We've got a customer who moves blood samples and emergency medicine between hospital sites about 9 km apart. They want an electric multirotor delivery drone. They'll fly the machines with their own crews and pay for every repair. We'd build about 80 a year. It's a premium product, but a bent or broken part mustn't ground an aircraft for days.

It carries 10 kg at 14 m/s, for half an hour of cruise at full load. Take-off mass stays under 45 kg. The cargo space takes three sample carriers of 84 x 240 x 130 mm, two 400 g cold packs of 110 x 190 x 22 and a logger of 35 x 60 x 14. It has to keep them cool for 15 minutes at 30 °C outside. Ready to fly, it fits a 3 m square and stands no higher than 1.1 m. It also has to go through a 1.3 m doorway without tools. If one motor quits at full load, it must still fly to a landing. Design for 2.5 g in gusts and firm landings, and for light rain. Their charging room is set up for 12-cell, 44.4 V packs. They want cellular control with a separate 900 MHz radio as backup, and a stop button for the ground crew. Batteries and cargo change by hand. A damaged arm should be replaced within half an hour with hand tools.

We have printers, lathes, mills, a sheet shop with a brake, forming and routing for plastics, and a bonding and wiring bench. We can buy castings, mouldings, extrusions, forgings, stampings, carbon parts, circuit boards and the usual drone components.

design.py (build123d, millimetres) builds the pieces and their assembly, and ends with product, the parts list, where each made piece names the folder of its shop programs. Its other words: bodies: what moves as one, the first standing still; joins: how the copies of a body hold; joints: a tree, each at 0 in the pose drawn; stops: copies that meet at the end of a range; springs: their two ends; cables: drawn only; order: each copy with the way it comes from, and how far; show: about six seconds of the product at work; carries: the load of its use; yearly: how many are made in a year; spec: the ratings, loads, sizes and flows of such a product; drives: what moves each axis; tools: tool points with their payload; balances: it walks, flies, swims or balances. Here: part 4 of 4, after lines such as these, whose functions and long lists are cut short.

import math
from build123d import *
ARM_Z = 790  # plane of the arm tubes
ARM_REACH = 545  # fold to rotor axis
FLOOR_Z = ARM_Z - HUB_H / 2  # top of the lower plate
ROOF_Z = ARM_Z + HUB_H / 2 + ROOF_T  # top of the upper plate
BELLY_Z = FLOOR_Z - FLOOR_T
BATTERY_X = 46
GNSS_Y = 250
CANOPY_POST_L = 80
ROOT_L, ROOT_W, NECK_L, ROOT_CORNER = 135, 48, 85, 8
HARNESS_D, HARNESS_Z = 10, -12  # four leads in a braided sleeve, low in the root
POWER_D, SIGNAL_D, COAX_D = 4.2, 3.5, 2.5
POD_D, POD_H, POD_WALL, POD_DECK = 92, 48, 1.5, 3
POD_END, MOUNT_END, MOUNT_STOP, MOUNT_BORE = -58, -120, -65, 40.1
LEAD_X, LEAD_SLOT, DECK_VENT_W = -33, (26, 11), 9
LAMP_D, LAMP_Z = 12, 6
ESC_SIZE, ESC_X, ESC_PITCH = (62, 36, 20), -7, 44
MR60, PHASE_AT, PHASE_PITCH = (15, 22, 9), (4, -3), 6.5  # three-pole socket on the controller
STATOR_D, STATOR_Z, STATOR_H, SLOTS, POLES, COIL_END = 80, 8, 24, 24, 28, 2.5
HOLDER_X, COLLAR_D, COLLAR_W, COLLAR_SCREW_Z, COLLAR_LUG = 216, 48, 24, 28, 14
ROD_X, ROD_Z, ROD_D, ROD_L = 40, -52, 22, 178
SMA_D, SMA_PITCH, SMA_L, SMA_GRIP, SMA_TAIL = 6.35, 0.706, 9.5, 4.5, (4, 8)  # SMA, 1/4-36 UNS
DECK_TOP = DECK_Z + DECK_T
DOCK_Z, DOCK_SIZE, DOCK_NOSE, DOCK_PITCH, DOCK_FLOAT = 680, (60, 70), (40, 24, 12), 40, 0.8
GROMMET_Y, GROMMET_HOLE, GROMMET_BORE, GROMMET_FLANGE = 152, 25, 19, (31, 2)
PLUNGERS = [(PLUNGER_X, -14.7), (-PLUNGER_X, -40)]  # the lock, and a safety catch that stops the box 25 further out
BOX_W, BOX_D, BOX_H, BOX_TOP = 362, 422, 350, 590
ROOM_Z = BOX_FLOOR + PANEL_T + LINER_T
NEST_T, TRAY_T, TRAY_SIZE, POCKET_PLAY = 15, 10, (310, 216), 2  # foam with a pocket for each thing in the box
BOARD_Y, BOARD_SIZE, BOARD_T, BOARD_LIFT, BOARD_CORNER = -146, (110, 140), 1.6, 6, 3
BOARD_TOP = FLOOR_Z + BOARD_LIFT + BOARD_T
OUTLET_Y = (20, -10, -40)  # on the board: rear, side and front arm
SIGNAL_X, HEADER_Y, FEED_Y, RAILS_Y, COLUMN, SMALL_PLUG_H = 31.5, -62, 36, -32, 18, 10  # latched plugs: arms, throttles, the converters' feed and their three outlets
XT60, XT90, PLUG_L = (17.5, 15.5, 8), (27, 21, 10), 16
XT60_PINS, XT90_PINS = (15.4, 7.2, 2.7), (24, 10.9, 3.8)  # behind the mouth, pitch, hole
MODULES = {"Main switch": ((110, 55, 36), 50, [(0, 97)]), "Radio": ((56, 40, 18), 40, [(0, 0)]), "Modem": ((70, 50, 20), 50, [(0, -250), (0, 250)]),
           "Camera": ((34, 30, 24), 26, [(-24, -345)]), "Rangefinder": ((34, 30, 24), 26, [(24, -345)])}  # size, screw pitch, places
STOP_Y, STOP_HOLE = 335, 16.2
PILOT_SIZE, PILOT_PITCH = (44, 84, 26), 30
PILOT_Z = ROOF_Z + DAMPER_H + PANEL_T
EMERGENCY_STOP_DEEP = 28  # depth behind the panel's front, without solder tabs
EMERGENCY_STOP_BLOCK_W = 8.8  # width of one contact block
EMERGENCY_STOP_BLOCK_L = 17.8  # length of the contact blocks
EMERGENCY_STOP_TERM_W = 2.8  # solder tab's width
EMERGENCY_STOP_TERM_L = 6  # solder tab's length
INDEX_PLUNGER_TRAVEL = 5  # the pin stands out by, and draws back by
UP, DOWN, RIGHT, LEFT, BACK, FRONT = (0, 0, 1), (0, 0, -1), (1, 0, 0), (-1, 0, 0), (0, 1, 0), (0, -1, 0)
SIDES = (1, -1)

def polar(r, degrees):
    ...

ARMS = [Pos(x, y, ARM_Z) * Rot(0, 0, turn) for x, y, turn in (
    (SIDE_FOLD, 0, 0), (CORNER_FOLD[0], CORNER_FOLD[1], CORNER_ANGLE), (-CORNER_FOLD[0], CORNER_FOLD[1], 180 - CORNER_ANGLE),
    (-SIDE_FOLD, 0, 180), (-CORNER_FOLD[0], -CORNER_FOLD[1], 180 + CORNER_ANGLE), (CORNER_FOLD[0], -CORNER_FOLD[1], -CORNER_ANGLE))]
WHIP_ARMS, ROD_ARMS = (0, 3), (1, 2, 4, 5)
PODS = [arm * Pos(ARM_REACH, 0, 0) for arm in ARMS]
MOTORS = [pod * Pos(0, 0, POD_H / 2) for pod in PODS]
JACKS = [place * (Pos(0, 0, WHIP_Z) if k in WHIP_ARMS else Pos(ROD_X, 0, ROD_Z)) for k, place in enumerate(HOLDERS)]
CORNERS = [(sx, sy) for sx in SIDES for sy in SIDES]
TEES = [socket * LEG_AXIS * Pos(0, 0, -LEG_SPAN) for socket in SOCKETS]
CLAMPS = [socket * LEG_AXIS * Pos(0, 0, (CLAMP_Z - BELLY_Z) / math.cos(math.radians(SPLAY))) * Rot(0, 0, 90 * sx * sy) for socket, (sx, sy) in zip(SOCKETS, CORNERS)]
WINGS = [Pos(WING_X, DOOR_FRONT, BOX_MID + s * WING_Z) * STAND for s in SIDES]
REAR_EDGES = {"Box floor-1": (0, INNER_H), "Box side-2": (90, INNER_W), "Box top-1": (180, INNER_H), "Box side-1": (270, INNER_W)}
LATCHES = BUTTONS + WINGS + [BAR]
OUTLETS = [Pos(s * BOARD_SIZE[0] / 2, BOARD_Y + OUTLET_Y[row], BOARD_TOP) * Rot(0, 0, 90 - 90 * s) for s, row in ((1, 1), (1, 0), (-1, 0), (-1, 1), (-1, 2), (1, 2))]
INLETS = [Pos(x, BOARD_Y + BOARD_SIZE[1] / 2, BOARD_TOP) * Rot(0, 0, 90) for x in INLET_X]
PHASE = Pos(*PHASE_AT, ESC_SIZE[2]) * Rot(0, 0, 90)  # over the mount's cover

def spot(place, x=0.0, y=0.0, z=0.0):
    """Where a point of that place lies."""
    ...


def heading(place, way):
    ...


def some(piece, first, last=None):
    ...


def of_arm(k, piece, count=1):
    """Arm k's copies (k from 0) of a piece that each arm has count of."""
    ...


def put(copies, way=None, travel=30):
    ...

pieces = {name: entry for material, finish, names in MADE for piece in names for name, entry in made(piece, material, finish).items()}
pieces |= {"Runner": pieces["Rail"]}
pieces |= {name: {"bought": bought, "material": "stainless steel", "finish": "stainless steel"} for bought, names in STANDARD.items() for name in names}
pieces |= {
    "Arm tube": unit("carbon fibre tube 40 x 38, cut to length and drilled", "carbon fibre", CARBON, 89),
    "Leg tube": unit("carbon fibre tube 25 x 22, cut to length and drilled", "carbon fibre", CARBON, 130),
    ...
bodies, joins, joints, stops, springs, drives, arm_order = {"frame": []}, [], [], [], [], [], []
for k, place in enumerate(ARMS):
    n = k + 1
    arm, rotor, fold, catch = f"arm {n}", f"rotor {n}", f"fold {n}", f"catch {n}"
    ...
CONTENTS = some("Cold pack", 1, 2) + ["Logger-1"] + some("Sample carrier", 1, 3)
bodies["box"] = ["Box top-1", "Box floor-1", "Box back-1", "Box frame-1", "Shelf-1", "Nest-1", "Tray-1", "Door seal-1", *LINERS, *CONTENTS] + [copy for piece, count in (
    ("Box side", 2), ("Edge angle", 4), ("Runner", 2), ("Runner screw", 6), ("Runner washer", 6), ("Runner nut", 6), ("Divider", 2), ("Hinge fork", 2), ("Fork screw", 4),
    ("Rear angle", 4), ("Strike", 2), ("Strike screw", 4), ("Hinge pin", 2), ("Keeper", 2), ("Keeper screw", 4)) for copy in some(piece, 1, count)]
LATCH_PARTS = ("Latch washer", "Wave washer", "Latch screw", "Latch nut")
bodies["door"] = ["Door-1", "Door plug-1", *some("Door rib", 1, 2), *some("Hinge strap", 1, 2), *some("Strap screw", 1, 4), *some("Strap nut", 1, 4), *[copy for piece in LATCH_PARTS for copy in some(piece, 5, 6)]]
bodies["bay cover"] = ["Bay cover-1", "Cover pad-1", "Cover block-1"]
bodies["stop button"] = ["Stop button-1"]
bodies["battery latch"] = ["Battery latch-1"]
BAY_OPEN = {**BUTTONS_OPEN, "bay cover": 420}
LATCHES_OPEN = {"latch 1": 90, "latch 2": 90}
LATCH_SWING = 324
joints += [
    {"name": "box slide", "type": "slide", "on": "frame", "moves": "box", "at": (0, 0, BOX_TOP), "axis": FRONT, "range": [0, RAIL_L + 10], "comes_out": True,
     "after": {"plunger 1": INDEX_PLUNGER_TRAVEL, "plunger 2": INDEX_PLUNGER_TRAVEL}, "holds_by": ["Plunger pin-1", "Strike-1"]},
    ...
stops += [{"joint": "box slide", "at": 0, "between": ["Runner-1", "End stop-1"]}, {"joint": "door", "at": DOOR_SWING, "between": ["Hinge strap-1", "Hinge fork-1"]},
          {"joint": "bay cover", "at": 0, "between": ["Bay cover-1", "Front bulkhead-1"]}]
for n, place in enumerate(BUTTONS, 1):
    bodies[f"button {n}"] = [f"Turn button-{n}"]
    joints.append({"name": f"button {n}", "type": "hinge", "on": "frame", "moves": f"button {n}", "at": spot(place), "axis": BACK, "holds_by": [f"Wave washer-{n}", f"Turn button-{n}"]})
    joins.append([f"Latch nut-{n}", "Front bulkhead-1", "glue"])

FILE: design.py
for n, s in enumerate(SIDES, 1):
    bodies |= {f"latch {n}": [f"Wing latch-{n}"], f"plunger {n}": [f"Plunger pin-{n}"], f"battery {n}": [f"Battery-{n}"]}
    joints += [
        {"name": f"latch {n}", "type": "hinge", "on": "door", "moves": f"latch {n}", "at": spot(WINGS[n - 1]), "axis": BACK, "range": [0, LATCH_SWING], "holds_by": [f"Wave washer-{n + 4}", f"Wing latch-{n}"]},
        {"name": f"plunger {n}", "type": "slide", "on": "frame", "moves": f"plunger {n}", "at": (*PLUNGERS[n - 1], DECK_TOP), "axis": UP, "range": [0, INDEX_PLUNGER_TRAVEL], "holds_by": [f"Plunger pin-{n}", f"Plunger body-{n}"]},
        {"name": f"battery {n}", "type": "slide", "on": "frame", "moves": f"battery {n}", "at": (s * BATTERY_X, 0, DOCK_Z), "axis": FRONT, "range": [0, 330], "comes_out": True,
         "after": {**BAY_OPEN, "battery latch": 90}, "holds_by": [f"Battery-{n}", "Battery latch-1"]}]
    stops += [{"joint": f"latch {n}", "at": at, "between": [f"Wing latch-{n}", f"Keeper-{n}"]} for at in (0, LATCH_SWING)] + [{"joint": f"battery {n}", "at": 0, "between": [f"Battery-{n}", f"Battery dock-{n}"]}]
    joins += [[f"Hinge pin-{n}", f"Hinge fork-{n}", "press"], [f"Latch nut-{n + 4}", "Door-1", "glue"], [f"Grommet-{n}", "Lower plate-1", "snap"], [f"Cold pack-{n}", "Shelf-1", "rests"],
              [f"Side liner-{n}", f"Box side-{n}", "glue"], [f"Side liner-{n}", "Box frame-1", "glue"], [f"Box side-{n}", "Box frame-1", "glue"], [f"Box side-{n}", "Box back-1", "glue"],
              [f"Divider-{n}", "Nest-1", "glue"], [f"Divider-{n}", "Shelf-1", "glue"], [f"Side liner-{n}", "Shelf-1", "glue"], [f"Door rib-{n}", "Door-1", "glue"]]
for n, (sx, sz) in enumerate(CORNERS, 1):
    joins += [[f"Leg tube-{n}", f"Leg socket-{n}", "clamp"], [f"Leg tube-{n}", f"Leg clamp-{n}", "clamp"], [f"Foot-{n}", f"Skid tube-{SIDES.index(sx) + 1}", "glue"],
              [f"Edge angle-{n}", f"Box side-{SIDES.index(sx) + 1}", "glue"], [f"Edge angle-{n}", "Box top-1" if sz > 0 else "Box floor-1", "glue"],
              [f"Main socket-{n}", "Power board-1", "solder"], [f"Main plug-{n}", f"Main socket-{n}", "press"], [f"Damper-{n}", "Upper plate-1", "snap"], [f"Damper-{n}", "Damper plate-1", "snap"]]
joins += [[f"Rear angle-{n}", wall, "glue"] for n, skin in enumerate(REAR_EDGES, 1) for wall in (skin, "Box back-1")]
joins += [[a, b, "glue"] for a, b in (("Top liner-1", "Box top-1"), ("Floor liner-1", "Box floor-1"), ("Back liner-1", "Box back-1"), ("Top liner-1", "Box frame-1"), ("Floor liner-1", "Box frame-1"),
                                      ("Box top-1", "Box back-1"), ("Box floor-1", "Box back-1"), ("Nest-1", "Floor liner-1"), ("Tray-1", "Shelf-1"),
                                      ("Box top-1", "Box frame-1"), ("Box floor-1", "Box frame-1"), ("Door seal-1", "Box frame-1"), ("Door plug-1", "Door-1"), ("Cover pad-1", "Bay cover-1"), ("Cover block-1", "Bay cover-1"), ("Lid gasket-1", "Canopy-1"))]
# The walls' tabs are bonded in their slots, so that hub and bay are closed boxes.
joins += [[wall, plate, "glue"] for wall in some("Side wall", 1, 4) + some("End wall", 1, 2) for plate in ("Lower plate-1", "Upper plate-1")]
joins += [[wall, plate, "glue"] for wall in some("Bay wall", 1, 2) + ["Front bulkhead-1", "Rear bulkhead-1"] for plate in ("Lower plate-1", "Deck-1")]
joins += [["Logger-1", "Shelf-1", "rests"], *[[copy, "Floor liner-1", "rests"] for copy in some("Sample carrier", 1, 3)]]

gear_order = []
for n, s in enumerate(SIDES, 1):
    rear, front = 2 * n - 1, 2 * n
    along, across = heading(TEES[rear - 1], UP), heading(TEES[rear - 1], RIGHT)
    down_leg, inboard = heading(TEES[rear - 1], DOWN), heading(TEES[rear - 1], LEFT)
    gear_order += [
        put([f"Leg clamp-{rear}"], BACK), put([f"Leg clamp-{front}"], FRONT), put(of_arm(rear - 1, "Bulkhead screw", 2), FRONT, 15), put(of_arm(front - 1, "Bulkhead screw", 2), BACK, 15),
        {"group": f"gear {n}", "steps": [
            put([f"Skid tube-{n}"]), put([f"Tee-{rear}"], BACK, 210), put([f"Tee-{front}"], FRONT, 210), put(some("Leg tube", rear, front), along, 60),
            put([f"Tee bolt-{2 * leg - 1}" for leg in (rear, front)], across, 45), put([f"Tee nut-{2 * leg - 1}" for leg in (rear, front)], inboard, 10),
            put([f"Tee bolt-{2 * leg}" for leg in (rear, front)], (0, s, 0), 45), put([f"Tee nut-{2 * leg}" for leg in (rear, front)], (0, -s, 0), 10),
            put([f"Foot-{rear}"], BACK, 130), put([f"Foot-{front}"], FRONT, 130)]},
        put([f"@gear {n}"], down_leg, 160), put(some("Socket clamp screw", rear, front), (0, s, 0), 20),
        *[put([f"Leg clamp screw-{leg}"], heading(CLAMPS[leg - 1], BACK), 20) for leg in (rear, front)]]

order = [
    put(["Lower plate-1"]), put(some("Grommet", 1, 2), UP, 10),
    put(some("Hub post", 1, 12), UP), put(some("Hub post screw", 1, 8), DOWN, 15), put(some("Battery guide", 4, 5), DOWN), put(some("Top guide screw", 1, 4), DOWN),
    put(some("Bay post", 1, 7) + ["Latch post-1"], DOWN), put(some("Bay post screw", 1, 8), UP, 15), put(some("Leg socket", 1, 4), DOWN), put(some("Socket screw", 1, 16), UP, 15),
    put(["Main switch-1", "Radio-1", "Modem-1", "Modem-2", "Camera-1", "Rangefinder-1"], UP), put(some("Unit screw", 1, 12), DOWN, 15),
    put(["Stop body-1", "Stop button-1"], DOWN, 15), put(["Stop nut-1"], UP, 15), put(["Stop contacts-1"], UP, 15),
    {"group": "board", "steps": [put(["Power board-1"]), put(some("Arm socket", 1, 6) + some("Main socket", 1, 4), UP, 10)]},
    put(some("Board screw", 1, 4), DOWN, 20), put(some("Board spacer", 1, 4), UP, 20), put(["@board"], UP, 20), put(some("Board nut", 1, 4), UP, 10),
    put(some("Main plug", 1, 4), BACK, 10), *arm_order,
    put(some("Side wall", 1, 4) + some("End wall", 1, 2), UP),
    {"group": "roof", "steps": [put(["Upper plate-1"]), put(some("Canopy post", 1, 10), UP), put(some("Canopy post screw", 1, 10), DOWN, 15), put(some("Damper", 1, 4), UP, 15)]},
    put(["@roof"], UP), put(some("Upper root screw", 1, 24) + some("Upper plate screw", 1, 12), UP, 15),
    {"group": "bay front", "steps": [put(["Front bulkhead-1"]), put(some("Latch nut", 1, 4), BACK, 10)]},
    {"group": "bay rear", "steps": [put(["Rear bulkhead-1"]), put(some("Battery dock", 1, 2), FRONT), put(some("Dock screw", 1, 4), BACK, 15)]},
    {"group": "deck", "steps": [put(["Deck-1"]), put(some("Battery guide", 1, 3) + some("Plunger block", 1, 2), UP), put(some("Guide screw", 1, 6) + some("End stop", 1, 2) + some("Block screw", 1, 4), DOWN, 15),
                                put(some("Guide nut", 1, 6) + some("End stop nut", 1, 2), UP)]},
    put(["@bay front"], DOWN, 170), put(["@bay rear"], DOWN, 170), put(some("Bay wall", 1, 2), DOWN, 170), put(["@deck"], DOWN), put(some("Rail", 1, 2), DOWN, 15), put(some("Rail screw", 1, 6) + some("Deck screw", 1, 2), DOWN, 20),
    *gear_order,
    {"group": "pilot", "steps": [put(["Damper plate-1"]), put(["Flight controller-1"], UP), put(some("Flight controller screw", 1, 2), DOWN, 15)]},
    put(["@pilot"], UP), put(some("Satellite antenna", 1, 2), UP, 15),
    put(["Canopy-1"], UP, 170), put(["Lid gasket-1"], UP), put(some("Lid spacer", 1, 8), UP, 10), put(["Lid-1"], UP), put(some("Lid screw", 1, 8), UP, 15),
    {"group": "box top", "steps": [put(["Box top-1"]), put(some("Runner", 1, 2), UP), put(some("Runner screw", 1, 6), UP, 15), put(some("Runner washer", 1, 6), DOWN, 15), put(some("Runner nut", 1, 6), DOWN, 15),
                                   put(["Edge angle-1", "Edge angle-3"], UP), put(some("Strike", 1, 2), UP), put(some("Strike screw", 1, 4) + ["Rear angle-3"], DOWN, 15)]},
    {"group": "box front", "steps": [put(["Box frame-1"]), put(some("Hinge fork", 1, 2) + some("Keeper", 1, 2) + ["Door seal-1"], FRONT), put(some("Fork screw", 1, 4) + some("Keeper screw", 1, 4), BACK, 15)]},
    {"group": "door", "steps": [put(["Door-1"]), put(some("Hinge strap", 1, 2), FRONT), put(some("Strap screw", 1, 4), FRONT, 15), put(some("Strap nut", 1, 4) + some("Latch nut", 5, 6) + some("Door rib", 1, 2), BACK, 10), put(["Door plug-1"], BACK)]},
    {"group": "box", "steps": [
        put(["Box floor-1"]), put(["Rear angle-1"], UP), put(["@box front"], UP), {"put": ["Floor liner-1"], "path": [[0, 0, 15], [0, 30, 0]]},
        put(["Nest-1", "Back liner-1"], UP), put(some("Divider", 1, 2), UP), put(["Shelf-1"], UP), put(["Tray-1"], UP),
        put(some("Side liner", 1, 2), BACK, BOX_D), put(["Top liner-1"], BACK, BOX_D), put(["Rear angle-4"], RIGHT), put(["Rear angle-2"], LEFT), put(["Box side-1"], RIGHT), put(["Box side-2"], LEFT),
        put(["@box top"], UP), put(["Box back-1"], BACK), put(["Edge angle-2", "Edge angle-4"], DOWN),
        {"put": CONTENTS, "path": [[0, 0, NEST_T + 2], [0, -370, 0]]}, put(["@door"], FRONT, 45), put(some("Hinge pin", 1, 2), UP, 40),
        put(some("Latch washer", 5, 6), FRONT, 15), {"put": some("Wing latch", 1, 2), "path": [[16, 0, 0], [0, -20, 0]]}, put(some("Wave washer", 5, 6), FRONT, 15), put(some("Latch screw", 5, 6), FRONT, 25)]},
    put(["@box"], FRONT, 450), *[{"put": [f"Plunger body-{n}", f"Plunger pin-{n}"], "path": [[0, 0, 26], [s * 150, 0, 0]]} for n, s in enumerate(SIDES, 1)], put(some("Battery", 1, 2), FRONT, 330),
    *[put(some(piece, len(LATCHES)) if piece in LATCH_PARTS else some(piece, 1), FRONT, 50) for piece in ("Latch washer", "Battery latch", "Wave washer", "Latch screw")],
    {"group": "bay cover", "steps": [put(["Bay cover-1"]), put(["Cover block-1"], BACK), put(["Cover pad-1"], BACK)]}, put(["@bay cover"], FRONT),
    put(some("Latch washer", 1, 4), FRONT, 15), put(some("Turn button", 1, 4), FRONT, 10), put(some("Wave washer", 1, 4), FRONT, 15), put(some("Latch screw", 1, 4), FRONT, 25),
    put(some("Propeller CW", 1, 3) + some("Propeller CCW", 1, 3), UP, 15), put(some("Propeller plate", 1, 6), UP, 15), put(some("Propeller screw", 1, 24), UP, 25)]

# Supply rails
#   44.4 V (50.4 full): two 12S packs in parallel, docks, 8 AWG pairs, main switch, four 10 AWG pairs, four XT90, power board; 95 A in hover at full load, 116 A with a rotor lost, 270 A for seconds.
#   44.4 V 5 A: the main switch's standing outlet feeds the board's three converters, so the avionics run while the drives are off.
#   12 V 1.2 A: converter U3; six lamps behind a resettable fuse, through the signal cables; modems, camera and rangefinder through the flight controller's payload port.
#   5 V 1.4 A of 3, twice: converters U1 and U2, each with its own latched plug and cable; the flight controller takes either, and feeds radio and satellite receivers.
#   Each voltage has its own latched two-pole plug on the board, so that no lead fits another rail: JST VH for the converters' feed, JST XA for 12 V, Micro-Fit 3.0 for 5 V
# Drivers and inputs
#   Each motor: a 60 A fuse on the board, XT60 and a 12 AWG pair, an 80 A speed controller that limits its draw to 45 A, a three-core signal cable, MR60 and three 12 AWG phase leads.
#   There is no brake and no encoder: the controllers read the back voltage of the windings. Air passes cover, pod, deck and motor; there is no fan.
#   Stop button: each NC contact has its own pair to the main switch, which cuts all six drives when both open; one open alone is reported, and bars the next start.
#   The drives come on only when they are armed over the radio, from outside the rotors, and in flight they are stopped that way.
#   The crew's hand-held 900 MHz transmitter sends its stop to the backup radio; only a received command stops the drives, never a lost signal.
#   Each pack reports its current, charge, cells and temperature through its dock's signal pins and a CAN cable; a divider on the board gives the bus voltage.
#   Rod antennas: SMA jack and coax to the front and rear modem. Whips: the same to the radio. Camera, rangefinder, receivers, modems, radio: one data cable each to the flight controller.
cables = []
POLES_OF = ((1, "red rubber"), (-1, "black rubber"))
PAIR, POWER_Z, SIGNAL_Z, COAX_Z = 5, -10, 3, -4  # where the loose leads lie in hub and pod, from the arms' plane
ENTRY, SLEEVE_END = -ROOT_L - 5, ARM_REACH + MOUNT_STOP - 20
# The sleeve makes one stiff strand of the four leads. Its slack is a long helix in the tube, which gives 46; the fold draws 38 and pushes it back
COIL_X, COIL_PITCH, COIL_QUARTERS = 16, 96, 7
COIL_OUT = HOLDER_X + ROD_X + 40


def cable(d, finish, *through):
    cables.append({"d": d, "finish": finish, "through": list(through)})


def on(body, place, point, way):
    return [body, spot(place, *point), heading(place, way)]


def plan(sx, x, y, z, degrees, aside=0.0):
    """A point of a level run in the hub's right half, or mirrored into the left; aside is to the left of the run as it lies."""
    dx, dy = polar(1, degrees)
    return ["frame", (sx * x - aside * dy, y + aside * sx * dx, z), (sx * dx, dy, 0)]


def harness(arm, place, y=0.0, z=0.0):
    """The way through the grip and the root and round the helix, for the sleeve or for a lead that lies so far from its middle."""
    points = [on("frame", place, (x, y, HARNESS_Z + z), RIGHT) for x in (ENTRY, -30)]
    for quarter in range(COIL_QUARTERS + 1):
        high, side = polar(HARNESS_Z, 90 * quarter)
        points.append(on(arm, place, (COIL_X + COIL_PITCH * quarter / 4, side + y, high + z), (COIL_PITCH / math.tau, high, -side)))
    return points


def to_pod(arm, place, y=0.0, z=0.0):
    """On from the helix, along the tube's middle."""
    return [on(arm, place, (x, y, z), RIGHT) for x in (COIL_OUT, SLEEVE_END)]


def hub(point, way):
    return ["frame", point, way]


PLUG_Z, SMALL_PLUG_Z = BOARD_TOP + XT60[2] / 2, BOARD_TOP + SMALL_PLUG_H
RUNS = {0: [(94, -98, 90), (94, 170, 90), (68, 255, 90)], 1: [(113, -110, 90), (108, -30, 90)], 2: [(92, -210, -90), (72, -272, -90)]}
for k, (place, outlet) in enumerate(zip(ARMS, OUTLETS)):
    arm, row = f"arm {k + 1}", OUTLET_Y.index(round(outlet.position.Y - BOARD_Y))
    sx, y = math.copysign(1, outlet.position.X), outlet.position.Y
    esc_end, esc_top = ARM_REACH + ESC_X - ESC_SIZE[0] / 2, ESC_SIZE[2] - POD_H / 2
    cable(HARNESS_D, "black plastic", *harness(arm, place), *to_pod(arm, place))
    for s, finish in POLES_OF:
        lay = (s * POWER_D / 2, -0.5)
        cable(POWER_D, finish, on("frame", outlet, (PLUG_L, s * 3.6, XT60[2] / 2), RIGHT), *[plan(sx, x, y2, PLUG_Z + 1, a, s * PAIR) for x, y2, a in RUNS[row]],
              *harness(arm, place, *lay), *to_pod(arm, place, *lay), on(arm, place, (esc_end, s * PAIR, POWER_Z - 2), RIGHT))
    lay = (0, 2.7)
    cable(SIGNAL_D, "grey rubber", hub((sx * SIGNAL_X, y, SMALL_PLUG_Z), UP), plan(sx, SIGNAL_X + 13, y, ARM_Z + SIGNAL_Z, 0), plan(sx, 66, y, ARM_Z + SIGNAL_Z, 0),
          *[plan(sx, x, y2, ARM_Z + SIGNAL_Z, a) for x, y2, a in RUNS[row]], *harness(arm, place, *lay), *to_pod(arm, place, *lay), on(arm, place, (esc_end, 0, esc_top - 3), RIGHT))
    if k in WHIP_ARMS:
        start = [plan(sx, MODULES["Radio"][0][0] / 2, 0, FLOOR_Z + 12, 0), plan(sx, 75, 0, ARM_Z + COAX_Z, 0)]
    else:
        sy = math.copysign(1, place.position.Y)
        start = [plan(sx, 20, sy * 275, FLOOR_Z + 14, sy * 90), plan(sx, 55, sy * 300, ARM_Z + COAX_Z, sy * 15)]
    over_jack = HOLDER_X + ROD_X * (k in ROD_ARMS)
    cable(COAX_D, "brown rubber", *start, *harness(arm, place, 0, -3.1), on(arm, place, (over_jack, 0, -16), DOWN), on(arm, JACKS[k], (0, 0, SMA_TAIL[1]), DOWN))
    # The phase leads go round the pod, so that their plug is mated under it before the cover goes on.
    for lead, finish in ((-1, "red rubber"), (0, "yellow rubber"), (1, "black rubber")):
        y2, z = 5 * lead, 6.5 + 4.5 * lead
        cable(POWER_D, finish, on(arm, MOTORS[k], (LEAD_X, y2, STATOR_Z - COIL_END), DOWN), on(arm, PODS[k], (LEAD_X, y2, POD_H / 2), DOWN), on(arm, PODS[k], (LEAD_X, 18, z), BACK),
              on(arm, PODS[k], (-19, 31, z), RIGHT), on(arm, PODS[k] * Pos(0, 0, -POD_H / 2) * PHASE, (PLUG_L, -PHASE_PITCH * lead, MR60[2] / 2), LEFT))
    cable(2.5, "grey rubber", on(arm, PODS[k], (POD_D / 2 - 8, 0, LAMP_Z), LEFT), on(arm, PODS[k], (30, 0, LAMP_Z), LEFT), on(arm, PODS[k], (20, 0, esc_top), DOWN))

(_, SWITCH_D, _), _, [(_, SWITCH_Y)] = MODULES["Main switch"]
for s, finish in POLES_OF:
    for sx in SIDES:
        x = sx * BATTERY_X + s * 4
        cable(6.5, finish, hub((x, GROMMET_Y, DOCK_Z + DOCK_SIZE[1] / 2), UP), hub((x, GROMMET_Y, FLOOR_Z + 2), UP), hub((x, SWITCH_Y + SWITCH_D / 2, FLOOR_Z + 29), FRONT))
    for inlet in INLETS:
        x = inlet.position.X + s * XT90_PINS[1] / 2
        cable(5.2, finish, hub((x, SWITCH_Y - SWITCH_D / 2, FLOOR_Z + 28), FRONT), hub((x, -12, FLOOR_Z + 25), FRONT), hub((x, inlet.position.Y + PLUG_L, BOARD_TOP + XT90[2] / 2), FRONT))
cable(4, "black rubber", hub((0, SWITCH_Y - SWITCH_D / 2, FLOOR_Z + 32), FRONT), hub((0, -80, FLOOR_Z + 38), FRONT), hub((0, BOARD_Y + FEED_Y, SMALL_PLUG_Z), DOWN))  # standing outlet to the converters
TAB_X, TAB_Y, TAB_Z = EMERGENCY_STOP_BLOCK_W / 2, EMERGENCY_STOP_BLOCK_L / 2 - 0.8 * EMERGENCY_STOP_TERM_W, BELLY_Z + EMERGENCY_STOP_DEEP + EMERGENCY_STOP_TERM_L
for x in (TAB_X, -TAB_X):
    for s, finish in POLES_OF:
        cable(1.8, finish, hub((x, STOP_Y - s * TAB_Y, TAB_Z), UP), hub((x, STOP_Y - 18, TAB_Z + 13 - 2 * s), FRONT), hub((x, 215, FLOOR_Z + 34 - 2 * s), FRONT),
              hub((x, SWITCH_Y + SWITCH_D / 2, FLOOR_Z + 22 - 2 * s), FRONT))
PORT_Y, PORT_LOW, PORT_HIGH = PILOT_SIZE[1] / 2, PILOT_Z + 8, PILOT_Z + 18
cable(5, "grey rubber", hub((0, -PORT_Y, PORT_LOW + 5), FRONT), hub((0, -170, ROOF_Z + 9), (0, -1, -0.4)), hub((0, BOARD_Y + HEADER_Y, SMALL_PLUG_Z), DOWN))  # throttles
for x in (-COLUMN, 0, COLUMN):  # the three rails
    cable(3.5, "red rubber", hub((x, -PORT_Y, PORT_LOW - 4), FRONT), hub((x, -140, ROOF_Z - 2), (0, -1, -0.4)), hub((x, BOARD_Y + RAILS_Y, SMALL_PLUG_Z), DOWN))
for sx in SIDES:  # the packs' data
    x, y = sx * BATTERY_X, GROMMET_Y + 6
    cable(3, "grey rubber", hub((x, y, DOCK_Z + DOCK_SIZE[1] / 2), UP), hub((x, y, FLOOR_Z + 35), UP), hub((sx * 30, 110, PORT_HIGH), FRONT), hub((sx * 16, PORT_Y, PORT_HIGH), FRONT))
for sy in SIDES:
    cable(4, "grey rubber", hub((10, sy * PORT_Y, PORT_LOW), (0, sy, 0)), hub((14, sy * 130, ROOF_Z + 4), (0, sy, -0.4)), hub((22, sy * 225, FLOOR_Z + 13), (0, sy, 0)))
    cable(4, "black rubber", hub((0, sy * PORT_Y, PORT_HIGH), (0, sy, 0)), hub((0, sy * (GNSS_Y - 28), ROOF_Z + CANOPY_POST_L + 5), (0, sy, 0)))
for x, port in ((-24, -10), (24, 18)):
    cable(3.5, "black rubber", hub((port, -PORT_Y, PORT_LOW), FRONT), hub((x, -140, ROOF_Z + 2), (0, -1, -0.3)), hub((x, -250, FLOOR_Z + 38), FRONT), hub((x, -300, FLOOR_Z + 34), (0, -1, -0.3)), hub((x, -330, FLOOR_Z + 18), FRONT))
cable(3.5, "black rubber", hub((-18, PORT_Y, PORT_LOW), BACK), hub((-18, 68, PORT_LOW), BACK), hub((-18, 85, PORT_LOW - 17), DOWN), hub((-18, 68, FLOOR_Z + 42), FRONT), hub((-18, 20, FLOOR_Z + 12), FRONT))


def spin(turns):
    return {f"rotor {n}": 360 * turns * (-1) ** n for n in range(1, 7)}


product = {
    "name": "Six-rotor medical delivery drone",
    "yearly": 80,
    "pieces": pieces, "bodies": bodies, "joins": joins, "joints": joints, "stops": stops, "springs": springs, "drives": drives, "cables": cables, "order": order,
    "balances": True,
    "tools": [{"on": "Box floor-1", "at": (0, 0, ROOM_Z), "payload_kg": 10}],
    "carries": [{"on": ["Box floor-1"], "newtons": 100}],
    "show": [{"move": spin(5), "seconds": 2.5, "steady": True},
             {"move": LATCHES_OPEN, "seconds": 0.5}, {"move": {"door": 100}, "seconds": 1}, {"move": {"door": 0}, "seconds": 1},
             {"move": {"latch 1": 0, "latch 2": 0}, "seconds": 0.5}, {"move": spin(8), "seconds": 1.5, "steady": True}],
    # Power and time are for cruise at 14 m/s with full payload; hover takes 4.2 kW. The load is one rotor's share of 2.5 g.
    "spec": {"grams": 30100, "volts": 44.4, "watts": 3100, "run_hours": 0.53, "loads": [{"on": "Motor base-1", "newtons": 160, "way": UP}]},
}
